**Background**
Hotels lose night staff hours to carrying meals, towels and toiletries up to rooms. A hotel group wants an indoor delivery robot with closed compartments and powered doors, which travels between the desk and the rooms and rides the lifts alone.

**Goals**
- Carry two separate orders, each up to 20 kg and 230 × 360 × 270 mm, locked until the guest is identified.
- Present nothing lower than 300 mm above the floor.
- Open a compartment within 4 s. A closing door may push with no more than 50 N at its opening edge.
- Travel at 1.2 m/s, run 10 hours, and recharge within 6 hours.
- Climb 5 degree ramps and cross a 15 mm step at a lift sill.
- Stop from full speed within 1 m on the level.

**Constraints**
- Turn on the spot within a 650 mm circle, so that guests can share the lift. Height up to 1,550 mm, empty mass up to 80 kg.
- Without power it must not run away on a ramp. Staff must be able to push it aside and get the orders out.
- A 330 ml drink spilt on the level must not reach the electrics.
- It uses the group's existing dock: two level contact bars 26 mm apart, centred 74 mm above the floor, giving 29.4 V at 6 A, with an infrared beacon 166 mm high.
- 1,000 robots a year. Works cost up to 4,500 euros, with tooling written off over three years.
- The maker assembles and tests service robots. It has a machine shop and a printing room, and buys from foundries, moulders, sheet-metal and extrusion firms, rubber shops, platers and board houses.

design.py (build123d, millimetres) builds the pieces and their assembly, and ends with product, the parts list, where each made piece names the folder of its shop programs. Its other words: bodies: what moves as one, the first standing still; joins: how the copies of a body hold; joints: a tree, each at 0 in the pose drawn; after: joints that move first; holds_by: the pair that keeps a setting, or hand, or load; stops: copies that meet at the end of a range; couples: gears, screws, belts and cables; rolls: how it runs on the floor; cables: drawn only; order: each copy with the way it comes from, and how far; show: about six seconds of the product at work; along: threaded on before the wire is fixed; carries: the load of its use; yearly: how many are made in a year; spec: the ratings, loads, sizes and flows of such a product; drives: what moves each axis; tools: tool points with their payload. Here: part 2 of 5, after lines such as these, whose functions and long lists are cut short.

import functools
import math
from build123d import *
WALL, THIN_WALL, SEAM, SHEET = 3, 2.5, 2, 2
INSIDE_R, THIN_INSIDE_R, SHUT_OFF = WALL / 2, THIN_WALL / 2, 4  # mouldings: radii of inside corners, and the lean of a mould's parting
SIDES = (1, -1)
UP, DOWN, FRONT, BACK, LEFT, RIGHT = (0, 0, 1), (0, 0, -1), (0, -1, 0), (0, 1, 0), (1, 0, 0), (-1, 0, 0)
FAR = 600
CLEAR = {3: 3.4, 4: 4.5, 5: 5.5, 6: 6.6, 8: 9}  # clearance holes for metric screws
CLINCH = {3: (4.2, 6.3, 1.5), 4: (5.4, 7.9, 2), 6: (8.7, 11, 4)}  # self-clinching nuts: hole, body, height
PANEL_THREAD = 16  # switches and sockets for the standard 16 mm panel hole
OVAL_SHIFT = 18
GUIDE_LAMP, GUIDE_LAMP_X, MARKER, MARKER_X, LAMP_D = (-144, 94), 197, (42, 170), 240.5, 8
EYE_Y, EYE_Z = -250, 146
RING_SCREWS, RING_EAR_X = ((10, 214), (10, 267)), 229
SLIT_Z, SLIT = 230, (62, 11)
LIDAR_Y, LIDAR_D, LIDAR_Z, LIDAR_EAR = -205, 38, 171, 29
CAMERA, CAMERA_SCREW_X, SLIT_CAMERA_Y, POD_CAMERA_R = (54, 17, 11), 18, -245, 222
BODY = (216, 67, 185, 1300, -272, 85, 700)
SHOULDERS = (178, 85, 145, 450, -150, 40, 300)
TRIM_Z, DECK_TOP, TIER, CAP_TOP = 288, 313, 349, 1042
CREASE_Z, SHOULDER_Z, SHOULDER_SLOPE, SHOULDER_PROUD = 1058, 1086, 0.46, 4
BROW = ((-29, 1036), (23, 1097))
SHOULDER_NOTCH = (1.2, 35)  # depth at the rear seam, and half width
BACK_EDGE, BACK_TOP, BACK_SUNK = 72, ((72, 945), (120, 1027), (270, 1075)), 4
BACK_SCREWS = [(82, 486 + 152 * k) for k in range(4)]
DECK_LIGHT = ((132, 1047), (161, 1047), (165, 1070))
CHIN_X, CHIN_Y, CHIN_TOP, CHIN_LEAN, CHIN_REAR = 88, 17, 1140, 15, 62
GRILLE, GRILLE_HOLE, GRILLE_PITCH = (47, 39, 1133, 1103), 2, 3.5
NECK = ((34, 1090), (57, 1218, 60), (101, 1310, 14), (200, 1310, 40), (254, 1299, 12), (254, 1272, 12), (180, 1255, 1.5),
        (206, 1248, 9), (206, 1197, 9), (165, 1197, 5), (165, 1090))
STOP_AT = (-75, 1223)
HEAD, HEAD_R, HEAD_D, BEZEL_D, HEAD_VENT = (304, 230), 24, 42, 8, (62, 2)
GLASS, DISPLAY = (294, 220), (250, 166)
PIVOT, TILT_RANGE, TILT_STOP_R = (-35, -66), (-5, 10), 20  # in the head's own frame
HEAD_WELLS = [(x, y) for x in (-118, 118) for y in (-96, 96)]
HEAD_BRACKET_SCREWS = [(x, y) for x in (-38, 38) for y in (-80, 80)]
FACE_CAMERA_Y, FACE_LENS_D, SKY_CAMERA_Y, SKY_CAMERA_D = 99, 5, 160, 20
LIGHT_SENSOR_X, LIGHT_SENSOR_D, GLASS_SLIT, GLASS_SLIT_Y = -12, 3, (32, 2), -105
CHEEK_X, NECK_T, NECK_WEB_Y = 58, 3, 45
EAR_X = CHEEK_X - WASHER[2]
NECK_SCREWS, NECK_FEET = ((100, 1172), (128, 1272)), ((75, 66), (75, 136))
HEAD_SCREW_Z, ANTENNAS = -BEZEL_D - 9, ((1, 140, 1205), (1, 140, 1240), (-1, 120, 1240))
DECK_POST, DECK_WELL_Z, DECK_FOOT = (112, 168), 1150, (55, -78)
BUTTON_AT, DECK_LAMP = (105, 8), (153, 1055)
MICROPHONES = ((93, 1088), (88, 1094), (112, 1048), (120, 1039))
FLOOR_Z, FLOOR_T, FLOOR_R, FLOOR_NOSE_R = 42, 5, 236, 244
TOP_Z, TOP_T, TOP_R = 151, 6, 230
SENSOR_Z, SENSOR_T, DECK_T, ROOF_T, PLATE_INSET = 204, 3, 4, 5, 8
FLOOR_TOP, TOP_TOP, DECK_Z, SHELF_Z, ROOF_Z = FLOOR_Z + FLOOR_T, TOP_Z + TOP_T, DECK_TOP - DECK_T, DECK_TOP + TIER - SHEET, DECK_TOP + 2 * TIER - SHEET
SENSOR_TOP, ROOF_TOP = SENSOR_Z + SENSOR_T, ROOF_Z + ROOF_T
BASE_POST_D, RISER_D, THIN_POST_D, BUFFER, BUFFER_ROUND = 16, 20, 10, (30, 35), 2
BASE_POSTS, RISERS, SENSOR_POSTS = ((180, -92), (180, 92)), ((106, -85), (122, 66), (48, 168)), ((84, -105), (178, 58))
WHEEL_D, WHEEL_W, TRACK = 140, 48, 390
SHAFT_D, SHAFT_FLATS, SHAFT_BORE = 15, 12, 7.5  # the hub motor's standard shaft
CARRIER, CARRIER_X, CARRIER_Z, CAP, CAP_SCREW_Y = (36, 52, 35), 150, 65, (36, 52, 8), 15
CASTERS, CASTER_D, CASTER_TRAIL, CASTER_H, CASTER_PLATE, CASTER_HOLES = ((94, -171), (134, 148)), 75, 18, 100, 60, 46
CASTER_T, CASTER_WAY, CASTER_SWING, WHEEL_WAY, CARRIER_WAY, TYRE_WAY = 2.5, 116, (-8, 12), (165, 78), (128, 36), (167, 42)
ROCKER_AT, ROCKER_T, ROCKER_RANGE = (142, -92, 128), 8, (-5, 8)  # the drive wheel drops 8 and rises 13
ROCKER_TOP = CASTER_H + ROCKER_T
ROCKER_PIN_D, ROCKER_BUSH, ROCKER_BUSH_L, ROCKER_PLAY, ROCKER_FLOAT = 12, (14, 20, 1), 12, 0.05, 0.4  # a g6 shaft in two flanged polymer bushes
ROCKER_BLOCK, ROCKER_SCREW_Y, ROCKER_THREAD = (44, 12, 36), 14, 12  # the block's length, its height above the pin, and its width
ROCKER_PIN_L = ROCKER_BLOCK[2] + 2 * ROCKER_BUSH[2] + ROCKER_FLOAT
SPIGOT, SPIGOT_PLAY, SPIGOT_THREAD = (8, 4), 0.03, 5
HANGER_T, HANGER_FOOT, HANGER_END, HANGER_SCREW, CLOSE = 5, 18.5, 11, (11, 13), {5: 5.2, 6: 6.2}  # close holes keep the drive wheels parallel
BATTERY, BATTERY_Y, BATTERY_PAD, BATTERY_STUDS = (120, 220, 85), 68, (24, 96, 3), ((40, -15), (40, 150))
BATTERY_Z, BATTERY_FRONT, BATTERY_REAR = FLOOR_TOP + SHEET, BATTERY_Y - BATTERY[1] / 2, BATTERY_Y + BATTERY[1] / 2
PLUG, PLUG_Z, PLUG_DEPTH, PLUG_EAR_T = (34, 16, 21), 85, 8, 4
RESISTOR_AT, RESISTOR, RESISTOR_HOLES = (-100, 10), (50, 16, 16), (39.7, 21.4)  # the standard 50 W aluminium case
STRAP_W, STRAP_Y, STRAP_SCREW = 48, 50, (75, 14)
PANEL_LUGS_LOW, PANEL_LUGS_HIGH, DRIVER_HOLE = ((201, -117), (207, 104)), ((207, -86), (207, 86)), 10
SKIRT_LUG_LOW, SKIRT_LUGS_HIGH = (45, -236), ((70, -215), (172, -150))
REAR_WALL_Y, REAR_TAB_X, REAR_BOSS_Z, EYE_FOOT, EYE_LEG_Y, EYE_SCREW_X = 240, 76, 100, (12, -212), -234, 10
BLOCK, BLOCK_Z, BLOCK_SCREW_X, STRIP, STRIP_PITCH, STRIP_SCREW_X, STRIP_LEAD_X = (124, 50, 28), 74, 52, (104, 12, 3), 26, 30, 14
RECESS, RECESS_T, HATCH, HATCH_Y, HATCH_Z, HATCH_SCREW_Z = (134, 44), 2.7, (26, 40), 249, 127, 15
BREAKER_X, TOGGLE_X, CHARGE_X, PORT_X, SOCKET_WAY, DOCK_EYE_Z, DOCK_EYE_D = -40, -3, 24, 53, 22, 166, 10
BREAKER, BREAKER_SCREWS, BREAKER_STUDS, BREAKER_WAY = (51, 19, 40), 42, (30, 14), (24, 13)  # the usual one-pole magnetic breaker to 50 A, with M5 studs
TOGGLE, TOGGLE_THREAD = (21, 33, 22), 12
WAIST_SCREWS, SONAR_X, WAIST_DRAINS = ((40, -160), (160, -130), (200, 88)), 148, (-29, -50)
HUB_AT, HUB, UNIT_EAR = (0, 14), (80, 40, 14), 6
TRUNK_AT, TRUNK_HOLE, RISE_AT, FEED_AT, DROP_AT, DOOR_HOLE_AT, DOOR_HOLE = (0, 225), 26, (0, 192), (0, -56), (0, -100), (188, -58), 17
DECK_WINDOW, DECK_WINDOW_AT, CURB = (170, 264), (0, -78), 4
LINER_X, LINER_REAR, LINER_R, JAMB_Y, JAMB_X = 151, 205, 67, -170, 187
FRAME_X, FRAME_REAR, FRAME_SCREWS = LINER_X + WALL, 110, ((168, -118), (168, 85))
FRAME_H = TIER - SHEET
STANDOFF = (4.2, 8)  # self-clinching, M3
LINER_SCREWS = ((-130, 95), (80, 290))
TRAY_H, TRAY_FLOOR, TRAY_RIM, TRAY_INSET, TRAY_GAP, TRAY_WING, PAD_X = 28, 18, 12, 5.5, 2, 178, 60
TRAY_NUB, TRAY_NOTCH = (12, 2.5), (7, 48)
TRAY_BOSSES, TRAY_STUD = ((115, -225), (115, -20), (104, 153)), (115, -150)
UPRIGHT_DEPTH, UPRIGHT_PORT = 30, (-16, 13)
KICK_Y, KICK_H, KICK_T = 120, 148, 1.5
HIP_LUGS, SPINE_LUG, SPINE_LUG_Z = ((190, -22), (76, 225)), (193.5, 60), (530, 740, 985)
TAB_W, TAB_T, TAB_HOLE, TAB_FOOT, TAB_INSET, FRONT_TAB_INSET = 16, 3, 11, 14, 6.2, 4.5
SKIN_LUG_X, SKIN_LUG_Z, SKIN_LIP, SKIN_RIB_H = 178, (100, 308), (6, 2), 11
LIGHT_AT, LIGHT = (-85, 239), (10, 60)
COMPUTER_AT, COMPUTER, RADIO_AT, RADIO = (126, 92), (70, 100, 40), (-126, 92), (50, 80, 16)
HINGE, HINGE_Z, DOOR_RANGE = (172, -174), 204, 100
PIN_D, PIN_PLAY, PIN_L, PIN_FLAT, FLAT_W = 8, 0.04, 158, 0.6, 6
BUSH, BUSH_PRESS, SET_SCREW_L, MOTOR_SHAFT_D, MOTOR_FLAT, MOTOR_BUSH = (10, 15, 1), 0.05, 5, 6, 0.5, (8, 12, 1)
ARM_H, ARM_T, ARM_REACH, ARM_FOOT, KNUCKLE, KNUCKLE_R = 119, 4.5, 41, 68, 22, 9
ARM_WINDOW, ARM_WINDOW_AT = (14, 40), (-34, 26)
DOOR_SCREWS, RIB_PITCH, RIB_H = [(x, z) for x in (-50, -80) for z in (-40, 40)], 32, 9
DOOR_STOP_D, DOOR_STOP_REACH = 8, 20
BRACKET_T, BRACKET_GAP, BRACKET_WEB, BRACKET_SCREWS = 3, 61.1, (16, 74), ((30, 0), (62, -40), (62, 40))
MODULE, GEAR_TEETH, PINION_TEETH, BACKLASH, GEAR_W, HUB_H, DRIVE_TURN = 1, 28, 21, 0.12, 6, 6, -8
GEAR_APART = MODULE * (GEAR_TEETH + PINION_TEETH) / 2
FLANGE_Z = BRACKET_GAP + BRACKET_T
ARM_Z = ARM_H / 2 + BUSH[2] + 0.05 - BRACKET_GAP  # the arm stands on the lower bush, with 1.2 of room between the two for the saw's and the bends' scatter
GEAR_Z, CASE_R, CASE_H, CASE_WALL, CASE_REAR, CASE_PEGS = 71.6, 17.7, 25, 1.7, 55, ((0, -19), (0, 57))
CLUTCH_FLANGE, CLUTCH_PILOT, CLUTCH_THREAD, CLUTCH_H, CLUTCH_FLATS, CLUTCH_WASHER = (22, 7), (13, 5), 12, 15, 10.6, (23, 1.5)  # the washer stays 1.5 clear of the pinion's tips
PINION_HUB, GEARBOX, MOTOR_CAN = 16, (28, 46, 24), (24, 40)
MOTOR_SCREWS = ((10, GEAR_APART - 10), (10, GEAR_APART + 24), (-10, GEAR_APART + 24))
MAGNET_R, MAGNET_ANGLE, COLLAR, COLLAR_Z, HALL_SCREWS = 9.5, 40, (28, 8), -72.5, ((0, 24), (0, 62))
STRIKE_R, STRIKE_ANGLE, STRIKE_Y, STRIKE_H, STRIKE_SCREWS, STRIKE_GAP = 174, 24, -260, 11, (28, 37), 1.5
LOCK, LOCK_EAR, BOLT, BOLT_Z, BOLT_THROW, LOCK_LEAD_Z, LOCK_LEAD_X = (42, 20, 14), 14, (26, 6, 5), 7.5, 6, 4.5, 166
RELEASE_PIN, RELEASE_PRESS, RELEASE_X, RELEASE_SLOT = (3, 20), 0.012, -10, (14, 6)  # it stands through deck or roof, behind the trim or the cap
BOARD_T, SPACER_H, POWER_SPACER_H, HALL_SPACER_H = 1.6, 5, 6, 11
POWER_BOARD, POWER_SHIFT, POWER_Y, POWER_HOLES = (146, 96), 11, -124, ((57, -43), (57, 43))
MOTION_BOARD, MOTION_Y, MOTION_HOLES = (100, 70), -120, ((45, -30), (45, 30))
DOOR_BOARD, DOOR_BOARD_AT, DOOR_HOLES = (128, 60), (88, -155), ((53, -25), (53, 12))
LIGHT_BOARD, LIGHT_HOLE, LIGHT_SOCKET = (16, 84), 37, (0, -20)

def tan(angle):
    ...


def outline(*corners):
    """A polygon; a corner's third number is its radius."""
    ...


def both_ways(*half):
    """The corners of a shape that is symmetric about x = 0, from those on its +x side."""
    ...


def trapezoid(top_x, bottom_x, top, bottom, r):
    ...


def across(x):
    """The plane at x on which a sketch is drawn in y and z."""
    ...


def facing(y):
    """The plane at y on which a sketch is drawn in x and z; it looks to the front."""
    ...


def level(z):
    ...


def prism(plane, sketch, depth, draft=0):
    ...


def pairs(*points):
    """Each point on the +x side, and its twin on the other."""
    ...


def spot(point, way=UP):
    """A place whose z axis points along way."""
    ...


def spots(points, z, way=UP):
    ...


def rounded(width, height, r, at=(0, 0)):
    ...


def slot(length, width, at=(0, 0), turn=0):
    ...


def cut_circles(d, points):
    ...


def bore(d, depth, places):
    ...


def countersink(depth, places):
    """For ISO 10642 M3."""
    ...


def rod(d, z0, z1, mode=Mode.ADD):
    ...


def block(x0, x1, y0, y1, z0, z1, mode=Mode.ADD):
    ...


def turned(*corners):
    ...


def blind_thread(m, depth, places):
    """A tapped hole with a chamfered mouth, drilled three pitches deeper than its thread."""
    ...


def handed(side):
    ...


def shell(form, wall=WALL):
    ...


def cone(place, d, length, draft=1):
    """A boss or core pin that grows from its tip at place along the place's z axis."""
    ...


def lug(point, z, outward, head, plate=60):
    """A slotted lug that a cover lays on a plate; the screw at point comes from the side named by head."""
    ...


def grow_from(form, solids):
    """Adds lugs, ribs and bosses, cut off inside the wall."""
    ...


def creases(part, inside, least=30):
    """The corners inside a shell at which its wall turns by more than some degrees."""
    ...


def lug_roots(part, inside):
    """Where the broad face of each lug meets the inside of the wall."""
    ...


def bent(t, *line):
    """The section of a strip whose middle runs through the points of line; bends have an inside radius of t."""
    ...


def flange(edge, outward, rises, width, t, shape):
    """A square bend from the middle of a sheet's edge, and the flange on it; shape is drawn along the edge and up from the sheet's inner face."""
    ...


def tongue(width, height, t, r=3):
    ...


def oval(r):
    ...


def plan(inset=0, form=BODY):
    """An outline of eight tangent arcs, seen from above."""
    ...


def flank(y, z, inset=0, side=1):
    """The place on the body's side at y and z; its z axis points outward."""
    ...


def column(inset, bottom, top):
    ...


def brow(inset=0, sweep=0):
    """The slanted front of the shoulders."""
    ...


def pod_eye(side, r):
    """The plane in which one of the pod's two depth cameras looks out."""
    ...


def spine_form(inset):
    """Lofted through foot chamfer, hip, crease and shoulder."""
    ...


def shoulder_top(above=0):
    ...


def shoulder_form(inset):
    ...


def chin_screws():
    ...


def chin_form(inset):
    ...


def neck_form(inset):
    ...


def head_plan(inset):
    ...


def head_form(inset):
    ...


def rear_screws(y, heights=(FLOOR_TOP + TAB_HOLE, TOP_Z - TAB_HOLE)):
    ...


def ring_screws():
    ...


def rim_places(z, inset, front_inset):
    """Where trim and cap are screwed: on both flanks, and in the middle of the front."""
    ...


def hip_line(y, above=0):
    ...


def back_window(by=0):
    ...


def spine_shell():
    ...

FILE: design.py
def shoulder_opening():
    """The shoulder deck stands in it. Toward the rear seam its edge leans, so that the mould's halves shut at an angle."""
    (depth, half), rear = SHOULDER_NOTCH, plan(0, SHOULDERS).bounding_box().max.Y
    with BuildPart() as p:
        with BuildSketch(level(900)):
            add(plan(0, SHOULDERS))
            add(outline((0, rear + depth), *pairs((half, rear + depth - half * tan(SHUT_OFF)))[::-1]))
        extrude(amount=400)
    return p.part


def make_spine_cover(side=1):
    with BuildPart() as p:
        add(spine_shell())
        extrude(across(0) * outline(hip_line(-200, 0.6), hip_line(BACK_EDGE, 0.6), (*BACK_TOP[0], 120), (*BACK_TOP[1], 60), BACK_TOP[2], (270, 1300), (-200, 1300)),
                amount=300, mode=Mode.INTERSECT)
        add(shoulder_opening(), mode=Mode.SUBTRACT)
        fillet(creases(p, spine_form(WALL)), INSIDE_R)
        grow_from(spine_form(1.5), [lug(SPINE_LUG, z, LEFT, FRONT) for z in SPINE_LUG_Z])
        fillet(lug_roots(p, spine_form(WALL)), INSIDE_R)
        bore(3, 12, [spot((210, *at), LEFT) for at in MICROPHONES])
        handed(side)
    return p.part


def back_screws():
    return [flank(y, z, BACK_SUNK, side).location for side in SIDES for y, z in BACK_SCREWS]


def back_form(inset):
    return column(BACK_SUNK + inset, 350, 1150)


def make_back_panel(drilled=True):
    with BuildPart() as p:
        shell(back_form)
        extrude(across(-300) * back_window(3), amount=600, mode=Mode.INTERSECT)
        with BuildSketch(facing(200)):  # vents of the computer's bay
            with Locations(*pairs((70, 1032))), GridLocations(8, 0, 9, 1):
                SlotOverall(30, 3.5, rotation=90)
        extrude(amount=-60, mode=Mode.SUBTRACT)
        if drilled:
            countersink(6, back_screws())
    return p.part


def on_brow(x, z):
    (y0, z0), (y1, z1) = BROW
    return Plane((x, y0 + (z - z0) * (y1 - y0) / (z1 - z0), z), (1, 0, 0), brow().z_dir)


def on_shoulder(x, y):
    return Plane((x, y, SHOULDER_Z + SHOULDER_PROUD + SHOULDER_SLOPE * y), (1, 0, 0), shoulder_top().z_dir)


def deck_wells():
    return [cone(at, 10, 30, 1.5) for at in spots(pairs(DECK_POST), DECK_WELL_Z)]


def under_deck():
    """All that lies below the shoulder deck's hidden lower edge."""
    return prism(across(-300), outline((-200, 850), (300, 850), (300, 1209), (45, 1092), (5, 1030), (-26, 1030), (-44, ROOF_TOP), (-200, ROOF_TOP)), 600)


def make_shoulder_deck(drilled=True):
    with BuildPart() as p:
        shell(shoulder_form)
        add(under_deck(), mode=Mode.SUBTRACT)
        fillet(creases(p, shoulder_form(WALL), 45), INSIDE_R)
        extrude(level(1050) * rounded(140, 122, 8, (0, 95)), amount=200, mode=Mode.SUBTRACT)  # for the neck
        grow_from(shoulder_form(1.5), [cone(at, 14.5, 40, 1.5) for at in spots(pairs(DECK_POST), DECK_WELL_Z - THIN_WALL)])
        fillet(p.edges(Select.NEW), INSIDE_R)
        add(deck_wells(), mode=Mode.SUBTRACT)
        for x, y in pairs(DECK_FOOT):
            add(prism(level(ROOF_TOP), rounded(18, 34, 4, (x, y + 9)), WALL) - shoulder_form(1.5))
        bore(CLEAR[4], 5, [*spots(pairs(DECK_POST), DECK_WELL_Z), *spots(pairs(DECK_FOOT), ROOF_TOP)])
        with BuildSketch(facing(-30)):  # ways for the door boards' leads
            with Locations(*pairs((95, ROOF_TOP))):
                Trapezoid(30, 28, 80)
        extrude(amount=50, mode=Mode.SUBTRACT)
        if drilled:
            bore(LAMP_D, 6, [on_brow(*at).location for at in pairs(DECK_LAMP)])
            bore(PANEL_THREAD + 0.2, 6, [on_shoulder(*BUTTON_AT).location])
    return p.part


def make_deck_light():
    lean = brow().y_dir.Z
    with BuildPart() as p:
        extrude(outline(*[(x - DECK_LAMP[0], (z - DECK_LAMP[1]) / lean, 1.5) for x, z in DECK_LIGHT]), amount=1, both=True)
    return p.part


def make_chin(drilled=True):
    with BuildPart() as p:
        shell(chin_form, THIN_WALL)
        split(bisect_by=facing(CHIN_REAR))
        split(bisect_by=shoulder_top(0.5))
        extrude(facing(35) * trapezoid(*GRILLE, 4), amount=30, mode=Mode.SUBTRACT)
        if drilled:
            bore(CLEAR[3], 5, chin_screws())
    return p.part


def grille_holes():
    top_x, bottom_x, top, bottom = GRILLE
    rows = range(-4, 5)
    return [((k + row % 2 / 2) * GRILLE_PITCH, row * 3) for row in rows for k in range(-14, 14) if abs(k + row % 2 / 2) * GRILLE_PITCH < (top_x + bottom_x) / 2 - 3 + row * 0.8]


def make_grille():
    with BuildPart() as p:
        with BuildSketch():
            RectangleRounded(2 * GRILLE[0] + 12, GRILLE[2] - GRILLE[3] + 4, 1)
            cut_circles(GRILLE_HOLE, grille_holes())
        extrude(amount=1)
    return p.part


def neck_wells():
    return [cone(spot((CHEEK_X + NECK_T + THIN_WALL, *at), LEFT), 8.5, 40) for at in NECK_SCREWS]


def stop_place():
    x, z = STOP_AT
    return spot((x, NECK[7][0] - abs(x) * tan(1), z), (-tan(1), 1, 0))


def make_neck_shell(side=1, drilled=True):
    with BuildPart() as p:
        shell(neck_form, THIN_WALL)
        split(bisect_by=shoulder_top(0.5))
        block(-1, CHIN_X + 0.5, 0, CHIN_REAR + 1, 1080, CHIN_TOP + 0.5, Mode.SUBTRACT)
        block(-1, CHEEK_X + 1, 40, 72, 1193, 1238, Mode.SUBTRACT)  # window for the head's ears
        bore(SKY_CAMERA_D + 0.4, 8, [spot((0, SKY_CAMERA_Y, NECK[2][1]))])
        grow_from(neck_form(1.2), [cone(spot((CHEEK_X + NECK_T, *at), LEFT), 13, 40) for at in NECK_SCREWS])
        add(neck_wells(), mode=Mode.SUBTRACT)
        bore(CLEAR[3], 5, [spot((CHEEK_X + NECK_T, *at), LEFT) for at in NECK_SCREWS])
        handed(side)
        if side < 0 and drilled:
            bore(PANEL_THREAD + 0.2, 6, [stop_place()])
    return p.part


def head_wells():
    return [cone(at, 7, 30) for at in spots(HEAD_WELLS, HEAD_SCREW_Z, DOWN)]


def head_vent():
    """A slit in the top edge, behind the bezel."""
    return prism(level(-BEZEL_D), rounded(HEAD_VENT[0], 12, 2, (0, HEAD[1] / 2)), -HEAD_VENT[1], 10)


def make_head_back():
    with BuildPart() as p:
        shell(head_form, THIN_WALL)
        grow_from(head_form(1.2), [cone(at, 11, 30) for at in spots(HEAD_WELLS, HEAD_SCREW_Z + THIN_WALL, DOWN)])
        add(head_wells(), mode=Mode.SUBTRACT)
        bore(CLEAR[3], 5, spots(HEAD_WELLS, HEAD_SCREW_Z))
        add(head_vent(), mode=Mode.SUBTRACT)
        with BuildSketch(level(-HEAD_D)):  # for the bracket's ears, its screws and the cables
            with Locations(*pairs((EAR_X - 2.5, PIVOT[0]))):
                RectangleRounded(8, 32, 1)
            with Locations((0, PIVOT[0])):
                Circle(12)
            with Locations(*HEAD_BRACKET_SCREWS):
                Circle(CLEAR[3] / 2)
        extrude(amount=5, mode=Mode.SUBTRACT)
    return p.part


def glass_openings():
    """The light sensor's window beside the lens, and the slit in the lower border that lets air in."""
    with BuildSketch() as s:
        add(slot(*GLASS_SLIT, (0, GLASS_SLIT_Y)))
        with Locations((LIGHT_SENSOR_X, FACE_CAMERA_Y)):
            Circle(LIGHT_SENSOR_D / 2)
    return s.sketch


def bezel_form(inset):
    return prism(level(-BEZEL_D), head_plan(0.5 + inset), BEZEL_D, 10)


def make_bezel():
    bosses = spots(HEAD_WELLS, HEAD_SCREW_Z + THIN_WALL)
    with BuildPart() as p:
        add(bezel_form(0))
        extrude(level(-BEZEL_D) * head_plan(3), amount=BEZEL_D - 4.5, taper=10, mode=Mode.SUBTRACT)
        extrude(head_plan((HEAD[0] - GLASS[0]) / 2 - 0.5), amount=-SHEET - 0.2, mode=Mode.SUBTRACT)
        with BuildSketch():
            RectangleRounded(DISPLAY[0] + 14, DISPLAY[1] + 14, 2)
            with Locations((0, FACE_CAMERA_Y)):
                Circle(4)
            add(glass_openings())
        extrude(amount=-BEZEL_D, mode=Mode.SUBTRACT)
        add([cone(at, 6.2, 11) for at in bosses])
        bore(2.3, 10.5, bosses)
    return p.part


# ---- Inside of the cabin

def liner_plan(by):
    return outline(*both_ways((LINER_X + by, -FAR / 2), (LINER_X + by, LINER_REAR + by, LINER_R + by)))


def liner_screws():
    return [spot((side * LINER_X, y, z), (-side, 0, 0)) for side in SIDES for y, z in LINER_SCREWS]


@functools.cache
def make_liner():
    with BuildPart() as p:
        with BuildSketch():
            add(liner_plan(WALL))
            add(liner_plan(0), mode=Mode.SUBTRACT)
        extrude(amount=FRAME_H - 1)
        split(bisect_by=facing(JAMB_Y), keep=Keep.BOTTOM)
        extrude(across(0) * slot(LIGHT[1] + 0.3, LIGHT[0] + 0.3, LIGHT_AT, 90), amount=FAR, both=True, mode=Mode.SUBTRACT)
        countersink(5, liner_screws())
    return p.part


def make_kick_panel():
    with BuildPart() as p:
        with BuildSketch():
            add(liner_plan(-0.1))
            add(liner_plan(-0.1 - KICK_T), mode=Mode.SUBTRACT)
        extrude(amount=KICK_H)
        split(bisect_by=facing(KICK_Y), keep=Keep.BOTTOM)
    return p.part


def make_tier_lens():
    with BuildPart() as p:
        extrude(slot(LIGHT[1], LIGHT[0], turn=90), amount=WALL)
    return p.part


@functools.cache
def tray_plan(inset, r=0):
    wing, side, front, rear = TRAY_WING - inset, LINER_X - TRAY_GAP - inset, JAMB_Y - 1 - inset, LINER_REAR - TRAY_GAP - inset
    with BuildSketch() as s:
        add(plan(TRAY_INSET + inset))
        add(outline(*both_ways((wing, -FAR), (wing, front, *[r] * bool(r)), (side, front, *[r] * bool(r)), (side, rear, LINER_R - TRAY_GAP - inset))), mode=Mode.INTERSECT)
    return s.sketch


@functools.cache
def tray_form(inset):
    """The rim round its floor holds a spilt drink, even beside a full-size order."""
    (nub_w, nub_proud), front = TRAY_NUB, BODY[4] + TRAY_INSET
    with BuildPart() as p:
        extrude(tray_plan(inset), amount=TRAY_H - inset, taper=1)
        extrude(rounded(nub_w - 2 * inset, 12, 1.5, (0, front - nub_proud + inset + 6)), amount=TRAY_H - inset, taper=1)
        extrude(level(TRAY_FLOOR - inset) * tray_plan(TRAY_RIM - 0.8 * inset, 6), amount=TRAY_H - TRAY_FLOOR + 2, taper=-15, mode=Mode.SUBTRACT)
    return p.part


def lock_place(side, z=0, way=UP):
    """The middle of the lock's face, on its plate; the x axis is the way that the bolt shoots."""
    out = Vector(-side, 0, 0).rotate(Axis.Z, side * STRIKE_ANGLE)
    return Plane(Vector(side * HINGE[0], HINGE[1], z) + out * (STRIKE_R - SHEET / 2 - STRIKE_GAP), out, way).location


def lock_ears():
    return [(-LOCK[0] / 2, way * LOCK_EAR) for way in SIDES]


def lock_holes():
    return [tuple((lock_place(side) * Location(ear)).position)[:2] for side in SIDES for ear in lock_ears()]


def release_slots():
    return [lock_place(side) * slot(*RELEASE_SLOT, (RELEASE_X - BOLT_THROW / 2, 0)) for side in SIDES]


def deck_window(by=0, at=DECK_WINDOW_AT):
    return rounded(DECK_WINDOW[0] + 2 * by, DECK_WINDOW[1] + 2 * by, 20 + by, at)


def arch(width, height, x=0):
    """A notch with draft that stands on y = 0."""
    with BuildSketch() as s:
        with Locations((x, 0)):
            Trapezoid(width, 2 * height, 87)
    return s.sketch


def tray_notches():
    leads = [prism(facing(JAMB_Y), arch(10, 8, side * LOCK_LEAD_X), 6) for side in SIDES]
    return leads + [prism(facing(STRIKE_Y), arch(TRAY_NOTCH[1] - TRAY_NOTCH[0], TRAY_FLOOR - WALL, side * sum(TRAY_NOTCH) / 2), 10) for side in SIDES]


@functools.cache
def make_tray():
    """The two floors lift off their studs for cleaning; the ceiling is screwed from above. The notches take the doors' strikes and bosses."""
    bosses, sockets, under = spots(pairs(*TRAY_BOSSES), 0), spots(pairs(TRAY_STUD), 0), TRAY_FLOOR - WALL
    with BuildPart() as ribs:
        for x, front in ((-78, -300), (0, -246), (78, -300)):
            extrude(facing(300) * outline((x - 0.65, 0), (x + 0.65, 0), (x + 0.9, TRAY_H), (x - 0.9, TRAY_H)), amount=300 - front)
        for y in (-183, -115, -45, 25, 110):
            extrude(across(-200) * outline((y - 0.65, 0), (y + 0.65, 0), (y + 0.9, TRAY_H), (y - 0.9, TRAY_H)), amount=400)
        add(prism(Plane.XY, deck_window(CURB + 2), CURB + 1, 3) - prism(Plane.XY, deck_window(-2), CURB + 1, -3), mode=Mode.SUBTRACT)
        for side in SIDES:  # ways for the locks' leads
            extrude(lock_place(side) * (across(0) * arch(12, 8)), amount=-STRIKE_R, mode=Mode.SUBTRACT)
    with BuildPart() as p:
        shell(tray_form)
        grow_from(tray_form(1.5), [ribs.part, *[cone(at, 7, TRAY_H, 0.5) for at in bosses], *[cone(at, 9.4, TRAY_H, 0.5) for at in sockets]])
        add([cone(at, d, under, -0.5) for d, places in ((2.9, bosses), (6, sockets)) for at in places], mode=Mode.SUBTRACT)
        add(tray_notches(), mode=Mode.SUBTRACT)  # the shelf has them too, as it comes from the same mould
    return p.part


def make_strike():
    """Its tongue swings with the door, and the bolt goes through its window."""
    face = Plane(Pos(0, -STRIKE_Y, 0) * lock_place(1))
    eye, inward = face.origin + face.x_dir * (STRIKE_GAP + SHEET / 2), -face.y_dir
    corner, tip = eye - inward * ((eye.Y - SHEET / 2) / inward.Y), eye + inward * (BOLT[1] / 2 + 5)
    with BuildPart() as p:
        extrude(bent(SHEET, (STRIKE_SCREWS[-1] + 4, SHEET / 2), (corner.X, corner.Y), (tip.X, tip.Y)), amount=STRIKE_H / 2, both=True)
        extrude(Plane(eye, inward, face.x_dir) * rounded(BOLT[1] + 1, BOLT[2] + 1.6, 0.5), amount=SHEET, both=True, mode=Mode.SUBTRACT)
        bore(3.2, 3, [spot((x, 0, 0), BACK) for x in STRIKE_SCREWS])
    return p.part


def make_curb():
    """It keeps what runs onto the deck out of the window."""
    with BuildPart() as p:
        with BuildSketch():
            add(deck_window(CURB, (0, 0)))
            add(deck_window(0, (0, 0)), mode=Mode.SUBTRACT)
        extrude(amount=CURB)
    return p.part


# ---- Chassis

def holes_of(at, holes):
    """The screw holes of a board that lies at a place (x, y)."""
    return [(at[0] + x, at[1] + y) for x, y in pairs(*holes)]


def ears_of(at, size):
    return [(at[0], at[1] + way * (size[1] / 2 + UNIT_EAR)) for way in SIDES]


def caster_holes(x=0, y=0):
    return [(x + a * CASTER_HOLES / 2, y + b * CASTER_HOLES / 2) for a in SIDES for b in SIDES]


POWER_PLACE = Pos(POWER_SHIFT, POWER_Y, SENSOR_TOP + POWER_SPACER_H) * Rot(0, 0, 180)  # under the deck's window, with its fuses open from above
MOTION_PLACE = Pos(0, MOTION_Y, FLOOR_TOP + SPACER_H) * Rot(0, 0, 90)


def board_holes(place, holes):
    return [tuple((place * Location(hole)).position)[:2] for hole in pairs(*holes)]


def cap_screws(x=CARRIER_X):
    return [(x, way * CAP_SCREW_Y) for way in SIDES]


def rocker_block_screws():
    return [(ROCKER_AT[0], ROCKER_AT[1] + way * ROCKER_SCREW_Y) for way in SIDES]


def hanger_screws():
    return [(ROCKER_AT[0] + a * (ROCKER_PIN_L / 2 - HANGER_SCREW[0]), ROCKER_AT[1] + b * HANGER_SCREW[1]) for a in SIDES for b in SIDES]


def buffers():
    """Each hangs where the rocker meets its rounded edge at one end of the range."""
    below, edge_below = ROCKER_AT[2] - ROCKER_TOP, ROCKER_AT[2] - (TOP_Z - BUFFER[1] + BUFFER_ROUND)
    reach = lambda a: (below - BUFFER_ROUND - edge_below * math.cos(a)) / math.sin(a) - math.copysign(BUFFER[0] / 2 - BUFFER_ROUND, a)
    return [(x, ROCKER_AT[1] + round(reach(math.radians(angle)), 1)) for x, angle in zip((CASTERS[0][0], CARRIER_X - 4), ROCKER_RANGE)]


def strap_screws(y=STRAP_Y):
    return pairs(*[(STRAP_SCREW[0], y + way * STRAP_SCREW[1]) for way in SIDES])


def rear_tab_feet():
    return pairs((REAR_TAB_X, REAR_WALL_Y - SHEET - TAB_FOOT))


def resistor_holes():
    return [(way * RESISTOR_HOLES[0] / 2, way * RESISTOR_HOLES[1] / 2) for way in SIDES]


def caster_notch(x, y):
    """A front caster also swings fore and aft with its rocker."""
    out, (fore, aft) = Vector(x, y - math.copysign(OVAL_SHIFT, y)).normalized() * CASTER_WAY, CASTER_SWING if y < 0 else (-1, 1)
    with BuildSketch() as s:
        add(outline((x, y + fore), (x, y + aft), (x + out.X, y + aft + out.Y), (x + out.X, y + fore + out.Y)))
        offset(amount=CASTER_WAY / 2)
    return s.sketch


def driver_holes():
    """In the floor plate, under the screws of the covers' upper lugs."""
    return pairs(*PANEL_LUGS_HIGH, SKIRT_LUGS_HIGH[1])


def make_floor_plate():
    (wheel_x, wheel_y), (carrier_x, carrier_y) = WHEEL_WAY, CARRIER_WAY
    way = outline((carrier_x, -carrier_y, 4), (wheel_x, -carrier_y, 3), (wheel_x, -wheel_y, 4), (FAR, -wheel_y), (FAR, wheel_y), (wheel_x, wheel_y, 4),
                  (wheel_x, carrier_y, 3), (carrier_x, carrier_y, 4))
    with BuildPart() as p:
        with BuildSketch():
            add(oval(FLOOR_R))
            add(oval(FLOOR_NOSE_R) & outline(*both_ways((CASTERS[0][0], 0), (CASTERS[0][0], -FAR))))  # it backs the skirt behind the bumper
            add([way, way.mirror(Plane.YZ)], mode=Mode.SUBTRACT)
            add([caster_notch(x, y) for x, y in pairs(*CASTERS)], mode=Mode.SUBTRACT)
            cut_circles(DRIVER_HOLE, driver_holes())
            cut_circles(CLEAR[6], pairs(*BASE_POSTS))
            cut_circles(CLEAR[5], pairs(*BATTERY_STUDS))
            cut_circles(5, strap_screws())
            cut_circles(4, pairs(*PANEL_LUGS_LOW, SKIRT_LUG_LOW) + rear_tab_feet())
            cut_circles(3, board_holes(MOTION_PLACE, MOTION_HOLES))
        extrude(amount=FLOOR_T)
    return p.part


def make_top_plate():
    with BuildPart() as p:
        with BuildSketch():
            add(oval(TOP_R))
            add([rounded(FAR, 60, 1, (0, y)) for y in (EYE_LEG_Y + 5 - 30, REAR_WALL_Y + 30)], mode=Mode.SUBTRACT)
            add([rounded(200, 2 * TYRE_WAY[1], 8, at) for at in pairs((TYRE_WAY[0] + 100, 0))], mode=Mode.SUBTRACT)
            cut_circles(TRUNK_HOLE, [RISE_AT, FEED_AT, DROP_AT])
            cut_circles(CLEAR[8], pairs(*RISERS))
            cut_circles(CLEAR[6], pairs(*BASE_POSTS))
            cut_circles(CLOSE[5], pairs(*hanger_screws()))
            cut_circles(CLEAR[4], pairs(*SENSOR_POSTS))
            cut_circles(6, pairs(*buffers()))
            cut_circles(5, pairs(*caster_holes(*CASTERS[1])))
            cut_circles(4, pairs(*PANEL_LUGS_HIGH, *SKIRT_LUGS_HIGH) + rear_tab_feet())
            cut_circles(3, pairs(EYE_FOOT))
        extrude(amount=TOP_T)
    return p.part


def post(d, length, m):
    with BuildPart() as p:
        rod(d, 0, length)
        chamfer(p.edges().filter_by(GeomType.CIRCLE), 0.5)
        blind_thread(m, 2.5 * m, [spot((0, 0, 0), DOWN), spot((0, 0, length))])
    return p.part


def make_base_post():
    return post(BASE_POST_D, TOP_Z - FLOOR_TOP, 6)


def make_riser():
    return post(RISER_D, DECK_Z - TOP_TOP, 8)


def make_sensor_post():
    return post(THIN_POST_D, SENSOR_Z - TOP_TOP, 4)


def make_door_stop():
    return post(DOOR_STOP_D, 2 * BRACKET_GAP, 3)


def make_deck_post():
    return post(THIN_POST_D, DECK_WELL_Z - THIN_WALL - ROOF_TOP, 4)


def ring(outer, inner, height):
    with BuildPart() as p:
        rod(outer, 0, height)
        rod(inner, 0, height, Mode.SUBTRACT)
    return p.part


def make_rocker():
    """Turned over, it serves the other side."""
    (x, y), half, outer, inner, rear = CASTERS[0], CASTER_PLATE / 2, CARRIER_X + CARRIER[0] / 2, CARRIER_X - CARRIER[0] / 2, CARRIER[1] / 2
    with BuildPart() as p:
        with BuildSketch():
            add(outline((x - half, y - half, 7), (x + half, y - half, 7), (outer, ROCKER_AT[1] - 35, 20), (outer, rear, 4), (inner, rear, 4), (inner, -rear, 40),
                        (inner - 18, ROCKER_AT[1] - 12, 40), (x - half, y + half, 7)))
            cut_circles(CLOSE[6], rocker_block_screws())
            cut_circles(6, cap_screws())
            cut_circles(5, caster_holes(x, y))
        extrude(amount=ROCKER_T)
    return p.part

def make_rocker_block():
    """Its bore lies along z, and its foot toward -y."""
    (length, above, width), below = ROCKER_BLOCK, ROCKER_AT[2] - ROCKER_TOP
    with BuildPart() as p:
        extrude(rounded(length, above + below, 3, (0, (above - below) / 2)), amount=width)
        ream_through(p, ROCKER_BUSH[0])
        blind_thread(6, ROCKER_THREAD, [spot((way * ROCKER_SCREW_Y, -below, width / 2), FRONT) for way in SIDES])
    return p.part


def make_rocker_pin():
    """Its spigots sit in the hangers' reamed holes, and its shoulders set the rocker's end float."""
    d, h = SPIGOT
    with BuildPart() as p:
        rod(ROCKER_PIN_D, 0, ROCKER_PIN_L)
        rod(d - SPIGOT_PLAY, -h, ROCKER_PIN_L + h)
        chamfer(p.edges().filter_by(GeomType.CIRCLE).filter_by(lambda e: e.radius > d / 2 or not -1 < e.center().Z < ROCKER_PIN_L + 1), 0.3)
        blind_thread(SPIGOT_THREAD, 2.5 * SPIGOT_THREAD, [spot((0, 0, -h), DOWN), spot((0, 0, ROCKER_PIN_L + h))])
    return p.part


def make_rocker_hanger():
    """Its foot lies under the top plate at z = 0, and the inner face of its leg at x = 0."""
    t, width, drop = HANGER_T, ROCKER_BLOCK[0], TOP_Z - ROCKER_AT[2]
    with BuildPart() as p:
        extrude(rounded(HANGER_FOOT + t, width, 2, ((t - HANGER_FOOT) / 2, 0)), amount=-t)
        split(bisect_by=across(-t), keep=Keep.BOTTOM)
        add(flange((-t, 0, -t), LEFT, DOWN, width, t, tongue(width, drop + HANGER_END - t, t, 6)))
        bore(SPIGOT[0], t + 1, [spot((t, 0, -drop), LEFT)])
        bore(5, t + 1, spots([(-HANGER_SCREW[0], way * HANGER_SCREW[1]) for way in SIDES], 0))
    return p.part


def make_carrier():
    """The hub motor's shaft, 12 across its flats, lies in the channel underneath; the cap's screws go through into the rocker."""
    with BuildPart() as p:
        extrude(rounded(*CARRIER[:2], 4), amount=CARRIER[2])
        block(-FAR, FAR, -SHAFT_D / 2 - 0.05, SHAFT_D / 2 + 0.05, 0, WHEEL_D / 2 + SHAFT_FLATS / 2 - CARRIER_Z, Mode.SUBTRACT)
        bore(CLOSE[6], FAR, spots(cap_screws(0), 0))
    return p.part


def make_shaft_cap():
    with BuildPart() as p:
        with BuildSketch():
            RectangleRounded(*CAP[:2], 4)
            cut_circles(CLEAR[6], cap_screws(0))
        extrude(amount=CAP[2])
    return p.part


def make_caster_spacer():
    with BuildPart() as p:
        with BuildSketch() as void:
            Rectangle(CASTER_PLATE - 2 * WALL, CASTER_PLATE - 2 * WALL)
            cut_circles(CASTER_PLATE - CASTER_HOLES - 1, caster_holes())
            fillet(void.vertices(), 1.5)
        with BuildSketch() as section:
            RectangleRounded(CASTER_PLATE, CASTER_PLATE, (CASTER_PLATE - CASTER_HOLES) / 2)
            add(void.faces().sort_by(SortBy.AREA)[-1], mode=Mode.SUBTRACT)
            cut_circles(CLEAR[5], caster_holes())
        extrude(section.sketch, amount=TOP_Z - CASTER_H)
    return p.part


def plug_screws(y):
    return [spot((x, y, z), FRONT) for x, z in pairs((PLUG[0] / 2 + UNIT_EAR, PLUG_Z))]


def make_battery_tray():
    """The pack slides in from the rear, as far as the front wall, which carries the plug."""
    half, front, length, wall_w = BATTERY[0] / 2 + 0.5 - SHEET, BATTERY_FRONT + SHEET, BATTERY[1] - 16, BATTERY[0] - 20
    with BuildPart() as p:
        with BuildSketch(level(FLOOR_TOP)):
            add(outline(*both_ways((half, front, 2), (half, BATTERY_REAR - 2, 2))))
            cut_circles(5, pairs(*BATTERY_STUDS))
        extrude(amount=SHEET)
        add([flange((side * half, BATTERY_Y, BATTERY_Z), (side, 0, 0), UP, length, SHEET, tongue(length, 25, SHEET, 12)) for side in SIDES])
        add(flange((0, front, BATTERY_Z), FRONT, UP, wall_w, SHEET, tongue(wall_w, PLUG_Z + PLUG[1] - BATTERY_Z, SHEET)))
        extrude(facing(BATTERY_FRONT) * rounded(PLUG[0] + 1, PLUG[1] + 1, 2, (0, PLUG_Z)), amount=SHEET, mode=Mode.SUBTRACT)
        bore(3, 5, plug_screws(BATTERY_FRONT))
    return p.part


def make_battery_strap():
    """It bridges tray and pack; its pad is squeezed by 1."""
    x, top, end = BATTERY[0] / 2 + 1 + 1.5 * SHEET, BATTERY[2] + BATTERY_PAD[2] - 1 + 1.5 * SHEET, STRAP_SCREW[0] + 9
    with BuildPart() as p:
        extrude(facing(0) * bent(SHEET, (-end, SHEET / 2), (-x, SHEET / 2), (-x, top), (x, top), (x, SHEET / 2), (end, SHEET / 2)), amount=STRAP_W / 2, both=True)
        bore(CLEAR[5], 5, spots(strap_screws(0), 0))
    return p.part


def make_battery_pad():
    with BuildPart() as p:
        extrude(rounded(*BATTERY_PAD[:2], 3), amount=BATTERY_PAD[2])
    return p.part


def on_rear(x, y=REAR_WALL_Y):
    return Plane((x, y, HATCH_Z), RIGHT, BACK).location


def breaker_screws():
    return [on_rear(BREAKER_X + way * BREAKER_SCREWS / 2) for way in SIDES]


def make_rear_bracket():
    """Its wall carries contacts, switches and port; its lip, with a pad, keeps the pack on its plug."""
    width, half, bend_y, lip_y = BATTERY[0] - 16, REAR_TAB_X + TAB_W / 2, REAR_WALL_Y - 2 * SHEET, BATTERY_REAR + BATTERY_PAD[2] - 1 + 2 * SHEET
    wall = outline(*both_ways((width / 2, SHEET), (width / 2, SHEET + 1), (half, SHEET + 1, 3), (half, TOP_Z - 2 - BATTERY_Z, 3)))
    with BuildPart() as p:
        block(-width / 2, width / 2, lip_y, bend_y, FLOOR_TOP, BATTERY_Z)
        add(flange((0, bend_y, BATTERY_Z), BACK, UP, width, SHEET, wall))
        add(flange((0, lip_y, BATTERY_Z), FRONT, UP, width, SHEET, tongue(width, BATTERY_PAD[0] + 6, SHEET)))
        with BuildSketch(facing(REAR_WALL_Y)):
            add([rounded(2 * STRIP_SCREW_X + 16, STRIP_PITCH + 8, 4, (0, BLOCK_Z)), rounded(*BREAKER_WAY, 2, (BREAKER_X, HATCH_Z))])
        extrude(amount=SHEET, mode=Mode.SUBTRACT)
        bore(3.8, 5, [spot((x, REAR_WALL_Y, z), BACK) for x, z in pairs((BLOCK_SCREW_X, BLOCK_Z))])
        bore(CLEAR[3], 5, [*rear_screws(REAR_WALL_Y), *rear_screws(REAR_WALL_Y, [REAR_BOSS_Z]), *breaker_screws()])
        for x, d in ((TOGGLE_X, TOGGLE_THREAD + 0.2), (CHARGE_X, SOCKET_WAY), (PORT_X, PANEL_THREAD + 0.2)):
            bore(d, 5, [on_rear(x)])
    return p.part


def block_form(inset):
    with BuildPart() as p:
        add(prism(Plane.XY, rounded(BLOCK[0] - 2 * inset, BLOCK[1] - 2 * inset, 5.5 - inset), BLOCK[2] - inset, 1))
        fillet(p.edges().group_by(Axis.Z)[-1], INSIDE_R + WALL - inset)
    return p.part


def strip_screws():
    return pairs((STRIP_SCREW_X, -STRIP_PITCH / 2), (STRIP_SCREW_X, STRIP_PITCH / 2))


def make_contact_block():
    bosses = spots(pairs((BLOCK_SCREW_X, 0)), 0)
    with BuildPart() as p:
        shell(block_form)
        add([cone(at, 7.5, BLOCK[2] - 1, 0.5) for at in bosses])
        fillet(p.edges(Select.NEW), INSIDE_R / 2)
        add([cone(at, 2.9, BLOCK[2] - WALL, -0.5) for at in bosses], mode=Mode.SUBTRACT)
        bore(CLEAR[3], 5, spots(strip_screws(), BLOCK[2]))
        bore(5, 5, spots([(STRIP_LEAD_X, way * STRIP_PITCH / 2) for way in SIDES], BLOCK[2]))  # the leads are soldered to the strips
    return p.part


def make_dock_strip():
    with BuildPart() as p:
        with BuildSketch():
            RectangleRounded(*STRIP[:2], 3)
            cut_circles(3, pairs((STRIP_SCREW_X, 0)))
        extrude(amount=STRIP[2])
    return p.part


def make_eye_bracket():
    width, bend_y = 2 * EYE_FOOT[0] + 12, EYE_LEG_Y + 2 * SHEET
    with BuildPart() as p:
        with BuildSketch(level(TOP_TOP)):
            add(outline(*both_ways((width / 2, bend_y), (width / 2, EYE_FOOT[1] + 7, 3))))
            cut_circles(CLEAR[3], pairs(EYE_FOOT))
        extrude(amount=SHEET)
        add(flange((0, bend_y, TOP_TOP), FRONT, DOWN, width, SHEET, tongue(width, TOP_TOP - EYE_Z + 8, SHEET)))
        bore(CLEAR[3], 5, [spot((x, EYE_LEG_Y, z), BACK) for x, z in pairs((EYE_SCREW_X, EYE_Z))])
    return p.part


def depth_cameras():
    """The front of each; its z axis is the way it looks."""
    return [Plane((0, SLIT_CAMERA_Y, SLIT_Z), LEFT, FRONT), *[pod_eye(side, POD_CAMERA_R) for side in SIDES]]


def camera_screws(cameras):
    return [camera.location * at for camera in cameras for at in spots(pairs((CAMERA_SCREW_X, 0)), -CAMERA[2] - SENSOR_T, DOWN)]


def make_sensor_plate():
    t, top, edge, width = SENSOR_T, SENSOR_TOP, RING_EAR_X - 2 * SENSOR_T, 2 * CAMERA_SCREW_X + 12
    roots = [Plane((*tuple(camera.offset(-CAMERA[2] - 2 * t).origin)[:2], top), camera.x_dir, UP) for camera in depth_cameras()]
    with BuildPart() as p:
        with BuildSketch(level(SENSOR_Z)):
            add(oval(edge))
            cut_circles(TRUNK_HOLE, [RISE_AT, FEED_AT])
            cut_circles(LIDAR_D + 1, [(0, LIDAR_Y)])
            cut_circles(RISER_D + 2, pairs(*RISERS))
            cut_circles(CLEAR[4], pairs(*SENSOR_POSTS))
            cut_circles(3, pairs(*WAIST_SCREWS, (LIDAR_EAR, LIDAR_Y)) + ears_of(HUB_AT, HUB) + board_holes(POWER_PLACE, POWER_HOLES))
            cut_circles(3, [(RESISTOR_AT[0] + x, RESISTOR_AT[1] + y) for x, y in resistor_holes()])
        extrude(amount=t)
        for root, camera in zip(roots, depth_cameras()):
            extrude(root * outline(*both_ways((width / 2, 0), (width / 2, t, 1), (width / 2 + 4, t, 1), (width / 2 + 4, -40))), amount=2 * t, both=True, mode=Mode.SUBTRACT)
            add(flange(root.origin, camera.z_dir, UP, width, t, tongue(width, camera.origin.Z + 7 - top, t)))
        (y, _), (_, z) = RING_SCREWS
        add([flange((side * edge, y, top), (side, 0, 0), UP, 14, t, tongue(14, z + 5 - top, t)) for side in SIDES])
        bore(CLEAR[3], t + 1, camera_screws(depth_cameras()))
        bore(3, 8, ring_screws())
    return p.part


# ---- Frame of the cabin

def upright_place(side, z=DECK_TOP):
    at = flank(BACK_SCREWS[0][0], z, BACK_SUNK + WALL, side)
    return Plane(at.origin, at.z_dir, UP).location


def upright_ports():
    return [tuple((upright_place(side) * Location((UPRIGHT_PORT[0], way * UPRIGHT_PORT[1], 0))).position)[:2] for side in SIDES for way in SIDES]


def upright_side(x, inset=0):
    """The section tapers, so that its front is square to the robot and takes the spine cover's lugs."""
    at = Plane(upright_place(1))
    return (at.origin.Y + x * at.x_dir.Y - SPINE_LUG[1]) / at.x_dir.X - inset


def upright_taper(outer, inner, inset, r):
    return [(x, way * upright_side(x, inset), r) for x, way in ((outer, 1), (inner, 1), (inner, -1), (outer, -1))]


def upright_section():
    port_x, port_y = UPRIGHT_PORT
    with BuildSketch() as void:
        add(outline(*upright_taper(-5, WALL - UPRIGHT_DEPTH, WALL, 1)))
        cut_circles(11, [(port_x, -port_y), (port_x, port_y)])
        with Locations((port_x, -port_y), (port_x, port_y)):
            Circle(2.5)
        with Locations((port_x, 0)):
            Rectangle(2.5, 2 * port_y)
    with BuildSketch() as s:
        add(outline((0, -3), (0, 3), *upright_taper(-2, -UPRIGHT_DEPTH, 0, 2)))
        add(void.sketch, mode=Mode.SUBTRACT)
    return s.sketch


def upright_lug_holes():
    """On both flanks, as one upright serves either side."""
    return [upright_place(side).inverse() * spot((side * SPINE_LUG[0], SPINE_LUG[1], z), FRONT) for side in SIDES for z in SPINE_LUG_Z]


@functools.cache
def make_upright():
    length, ports = ROOF_Z - DECK_TOP, [(UPRIGHT_PORT[0], way * UPRIGHT_PORT[1]) for way in SIDES]
    with BuildPart() as p:
        extrude(upright_section(), amount=length)
        bore(6, 20, spots(ports, 0) + spots(ports, length))
        bore(3, 6, [spot((0, 0, z - DECK_TOP), LEFT) for y, z in BACK_SCREWS])
        bore(4, 7, upright_lug_holes())
    return p.part


def tab_places(z, way):
    """The cover tabs on a plate at z; their x axes point outward, their z axes away from the plate."""
    return [Plane(at.origin, at.z_dir, way).location for at in rim_places(z, TAB_INSET, FRONT_TAB_INSET)]


def tab_feet():
    return [tuple((at * Location((-TAB_FOOT, 0, 0))).position)[:2] for at in tab_places(0, UP)]


def make_cover_tab():
    with BuildPart() as p:
        extrude(facing(0) * bent(TAB_T, (-TAB_FOOT - 7, TAB_T / 2), (-TAB_T / 2, TAB_T / 2), (-TAB_T / 2, TAB_HOLE + 5)), amount=TAB_W / 2, both=True)
        bore(CLEAR[4], 5, [spot((-TAB_FOOT, 0, 0))])
        bore(3, 5, [spot((0, 0, TAB_HOLE), LEFT)])
    return p.part


def make_cabin_deck():
    with BuildPart() as p:
        with BuildSketch():
            add(plan(PLATE_INSET))
            add([deck_window(), *release_slots()], mode=Mode.SUBTRACT)  # fuses, lidar, cameras and hub are reached under the tray
            cut_circles(TRUNK_HOLE, [TRUNK_AT])
            cut_circles(CLEAR[8], pairs(*RISERS))
            cut_circles(CLEAR[6], upright_ports())
            cut_circles(5, pairs(TRAY_STUD))
            cut_circles(4, pairs(*FRAME_SCREWS, *HIP_LUGS) + tab_feet())
            cut_circles(3, lock_holes())
        extrude(amount=DECK_T)
    return p.part


def make_shelf_plate():
    with BuildPart() as p:
        with BuildSketch():
            add(plan(PLATE_INSET))
            add([upright_place(side, 0) * outline(*upright_taper(10, -UPRIGHT_DEPTH - 0.5, -0.5, 1.5)) for side in SIDES], mode=Mode.SUBTRACT)
            cut_circles(TRUNK_HOLE, [TRUNK_AT])
            cut_circles(DOOR_HOLE, pairs(DOOR_HOLE_AT))
            cut_circles(CLEAR[4], pairs(*FRAME_SCREWS))
            cut_circles(5, pairs(TRAY_STUD))
        extrude(amount=SHEET)
    return p.part


def door_board_holes():
    return [hole for at in pairs(DOOR_BOARD_AT) for hole in holes_of(at, DOOR_HOLES)]


def make_roof_plate():
    with BuildPart() as p:
        with BuildSketch():
            add(plan(PLATE_INSET))
            add(release_slots(), mode=Mode.SUBTRACT)
            cut_circles(TRUNK_HOLE, [TRUNK_AT])
            cut_circles(DOOR_HOLE, pairs(DOOR_HOLE_AT))
            cut_circles(CLEAR[6], upright_ports())
            cut_circles(CLEAR[4], pairs(*FRAME_SCREWS, DECK_POST))
            cut_circles(5, pairs(*NECK_FEET))
            cut_circles(4, pairs(DECK_FOOT) + tab_feet())
            cut_circles(3.8, pairs(*TRAY_BOSSES))
            cut_circles(3, lock_holes() + door_board_holes() + ears_of(COMPUTER_AT, COMPUTER) + ears_of(RADIO_AT, RADIO))
        extrude(amount=ROOF_T)
    return p.part


def light_screws():
    return [(LIGHT_AT[0], LIGHT_AT[1] + way * LIGHT_HOLE) for way in SIDES]


@functools.cache
def make_tier_frame(side=1):
    face, front, low, high = FRAME_X + SHEET, JAMB_Y + 2 * SHEET, 2 * SHEET, FRAME_H - 2 * SHEET
    foot, notch_half = FRAME_REAR - front - 10, FLANGE_Z + CASE_H + 1
    with BuildPart() as p:
        with BuildSketch(across(FRAME_X)):
            add(outline((front, low), (FRAME_REAR, low), (FRAME_REAR, high), (front, high)))
            add(slot(LIGHT[1] - 3, LIGHT[0] - 3, LIGHT_AT, 90), mode=Mode.SUBTRACT)
            cut_circles(4, [(HINGE[1] + y, HINGE_Z + z) for y, z in BRACKET_SCREWS])
            cut_circles(CLINCH[3][0], LINER_SCREWS)
            cut_circles(STANDOFF[0], light_screws())
        extrude(amount=SHEET)
        add([flange((face, FRAME_REAR - foot / 2, z), way, LEFT, foot, SHEET, tongue(foot, 20, SHEET)) for z, way in ((low, DOWN), (high, UP))])
        for z0, z1 in ((low + 4, HINGE_Z - notch_half), (HINGE_Z + notch_half, high - 4)):
            add(flange((face, front, (z0 + z1) / 2), FRONT, LEFT, z1 - z0, SHEET, tongue(z1 - z0, JAMB_X - face, SHEET)))
        bore(CLEAR[4], 3, spots(FRAME_SCREWS, 0))
        bore(CLINCH[4][0], 3, spots(FRAME_SCREWS, FRAME_H))
        bore(4, 3, [spot((SKIN_LUG_X, JAMB_Y, z), FRONT) for z in SKIN_LUG_Z])
        handed(side)
    return p.part


# ---- Door hinge and drive; the origin lies on the pin, halfway up the arm

def along_drive(*points):
    """Points that are given along the line from the pin to the motor's shaft."""
    return [tuple(Vector(x, y).rotate(Axis.Z, DRIVE_TURN))[:2] for x, y in points]


def door_stop_at():
    """Where the arm of the open door lies against its stop."""
    return tuple(Vector(-DOOR_STOP_REACH, -(ARM_T + DOOR_STOP_D) / 2).rotate(Axis.Z, DOOR_RANGE))[:2]


@functools.cache
def make_hinge_bracket(side=1):
    web_x, (front, rear) = FRAME_X + SHEET - HINGE[0], BRACKET_WEB
    root, middle = web_x + 2 * BRACKET_T, FLANGE_Z - BRACKET_T / 2
    leaf = outline((root, rear), (root, front), (root + 1.5, front - 3), (root + 1.5, -24, 4), (13.5, -24, 5), (27, rear, 4))
    with BuildPart() as p:
        extrude(facing(rear) * bent(BRACKET_T, (root + 1, middle), (web_x + BRACKET_T / 2, middle), (web_x + BRACKET_T / 2, -middle), (root + 1, -middle)), amount=rear - front)
        for z in (BRACKET_GAP, -FLANGE_Z):
            extrude(level(z) * leaf, amount=BRACKET_T, dir=UP)
        bore(BUSH[0], FAR, [spot((0, 0, 0))])
        bore(CLEAR[3], FAR, spots([door_stop_at()], 0))
        bore(MOTOR_BUSH[0], 5, spots(along_drive((0, GEAR_APART)), FLANGE_Z))  # both gears' shafts run in this leaf, which sets their distance
        bore(CLEAR[3], 5, spots(along_drive(*MOTOR_SCREWS, *CASE_PEGS), FLANGE_Z))
        bore(7, 5, spots(along_drive(*MOTOR_SCREWS), -FLANGE_Z))
        bore(3, 5, spots(along_drive(*HALL_SCREWS), -FLANGE_Z))
        bore(CLEAR[4], 3.1, [spot((web_x, y, z), LEFT) for y, z in BRACKET_SCREWS])
        handed(side)
    return p.part


def arm_section(bore_d=PIN_D):
    foot = -ARM_FOOT + ARM_T / 2
    with BuildSketch() as s:
        add(bent(ARM_T, (0, 0), (-ARM_REACH, 0), (-ARM_REACH, foot), (DOOR_SCREWS[-1][0] - 9, foot)))
        Circle(KNUCKLE_R)
        Circle(bore_d / 2, mode=Mode.SUBTRACT)
    return s.sketch


def knuckles():
    return [way * (ARM_H - KNUCKLE) / 2 for way in SIDES]


@functools.cache
def make_hinge_arm():
    with BuildPart() as p:
        extrude(arm_section(), amount=ARM_H / 2, both=True)
        extrude(facing(0) * rounded(4 * KNUCKLE_R + 6, ARM_H - 2 * KNUCKLE, 5.5, (KNUCKLE_R, 0)), amount=KNUCKLE_R, both=True, mode=Mode.SUBTRACT)
        for way in SIDES:
            extrude(across(-ARM_REACH) * rounded(*ARM_WINDOW, 5.5, (ARM_WINDOW_AT[0], way * ARM_WINDOW_AT[1])), amount=ARM_T, both=True, mode=Mode.SUBTRACT)
        bore(4, 6, [spot((0, KNUCKLE_R - 1, z), BACK) for z in knuckles()])
        bore(3.8, ARM_T, [spot((x, -ARM_FOOT, z), BACK) for x, z in DOOR_SCREWS])
    return p.part


def pin_flats():
    """The height of each set screw that bears on the pin: clutch hub, both knuckles, collar."""
    return [GEAR_Z - CLUTCH_FLANGE[1] / 2, *[z + ARM_Z for z in knuckles()], COLLAR_Z + COLLAR[1] / 2]


def make_hinge_pin():
    bottom = COLLAR_Z - 0.5
    with BuildPart() as p:
        rod(PIN_D - PIN_PLAY, bottom, bottom + PIN_L)
        chamfer(p.edges().filter_by(GeomType.CIRCLE), 0.5)
        for z in pin_flats():
            block(-PIN_D, PIN_D, PIN_D / 2 - PIN_FLAT, PIN_D, z - FLAT_W / 2, z + FLAT_W / 2, Mode.SUBTRACT)
    return p.part


def involute_teeth(teeth):
    """A spur gear's outline at 20 degrees, with a tooth on the x axis."""
    pitch_r = MODULE * teeth / 2
    base, root, tip = pitch_r * math.cos(math.radians(20)), pitch_r - 1.25 * MODULE, pitch_r + MODULE
    roll = lambda r: math.sqrt(max(r * r / base ** 2 - 1, 0)) - math.acos(min(base / r, 1))
    half = lambda r: (math.pi * MODULE / 2 - BACKLASH / 2) / (2 * pitch_r) + roll(pitch_r) - roll(r)
    at = lambda k, way, r: (r * math.cos(k * math.tau / teeth + way * half(r)), r * math.sin(k * math.tau / teeth + way * half(r)))
    with BuildSketch() as s:
        with BuildLine():
            for k in range(teeth):
                for way in SIDES:
                    Line(at(k, way, root), at(k, way, base))
                    ThreePointArc(at(k, way, base), at(k, way, pitch_r), at(k, way, tip))
                RadiusArc(at(k, -1, tip), at(k, 1, tip), -tip)
                RadiusArc(at(k, 1, root), at(k + 1, -1, root), -root)
        make_face()
    return s.sketch


def ream_through(part, d):
    """A bore on the z axis, chamfered at both ends."""
    bore(d, FAR, [spot((0, 0, 0))])
    chamfer([e for e in part.edges().filter_by(GeomType.CIRCLE) if abs(e.radius - d / 2) < 0.01], 0.3)


@functools.cache
def make_door_gear():
    with BuildPart() as p:
        extrude(involute_teeth(GEAR_TEETH), amount=GEAR_W, dir=UP)
        ream_through(p, CLUTCH_PILOT[0])
    return p.part


@functools.cache
def make_clutch_hub():
    """A disc spring presses the gear onto its flange, so a door that is forced slips before a tooth breaks."""
    (flange_d, flange_h), (pilot_d, pilot_h), r = CLUTCH_FLANGE, CLUTCH_PILOT, CLUTCH_THREAD / 2
    with BuildPart() as p:
        rod(flange_d, -flange_h, 0)
        rod(pilot_d - PIN_PLAY, 0, pilot_h)
        turned((0, pilot_h), (r, pilot_h), (r, CLUTCH_H - 0.8), (r - 0.8, CLUTCH_H), (0, CLUTCH_H))
        ream_through(p, PIN_D)
        for way in SIDES:
            block(-r, r, way * CLUTCH_FLATS / 2, way * 2 * r, pilot_h + 0.5, CLUTCH_H, Mode.SUBTRACT)
        bore(4, flange_d / 2 - 1, [spot((flange_d / 2, 0, -flange_h / 2), LEFT)])
    return p.part


def make_clutch_washer():
    """The hub's flats turn it, so a slipping gear can't drag spring and nut round."""
    with BuildPart() as p:
        with BuildSketch() as eye:
            Circle(CLUTCH_THREAD / 2 + 0.1)
            Rectangle(FAR, CLUTCH_FLATS + 0.2, mode=Mode.INTERSECT)
        with BuildSketch() as face:
            Circle(CLUTCH_WASHER[0] / 2)
            add(eye.sketch, mode=Mode.SUBTRACT)
        extrude(face.sketch, amount=CLUTCH_WASHER[1])
    return p.part


@functools.cache
def make_pinion():
    with BuildPart() as p:
        extrude(involute_teeth(PINION_TEETH), amount=GEAR_W, dir=UP)
        rod(PINION_HUB, GEAR_W, GEAR_W + HUB_H)
        ream_through(p, MOTOR_SHAFT_D)
        bore(4, PINION_HUB / 2 - 1, [spot((PINION_HUB / 2, 0, GEAR_W + HUB_H / 2), LEFT)])
    return p.part


def magnet_at():
    return along_drive(tuple(Vector(MAGNET_R, 0).rotate(Axis.Z, MAGNET_ANGLE))[:2])[0]


def make_magnet_collar():
    d, height = COLLAR
    with BuildPart() as p:
        rod(d, -height / 2, height / 2)
        bore(PIN_D, FAR, [spot((0, 0, 0))])
        chamfer(p.edges().filter_by(GeomType.CIRCLE), 0.3)
        bore(4.1, FAR, spots([magnet_at()], 0))
        bore(4, d / 2 - 1, [spot((0, d / 2, 0), BACK)])
    return p.part
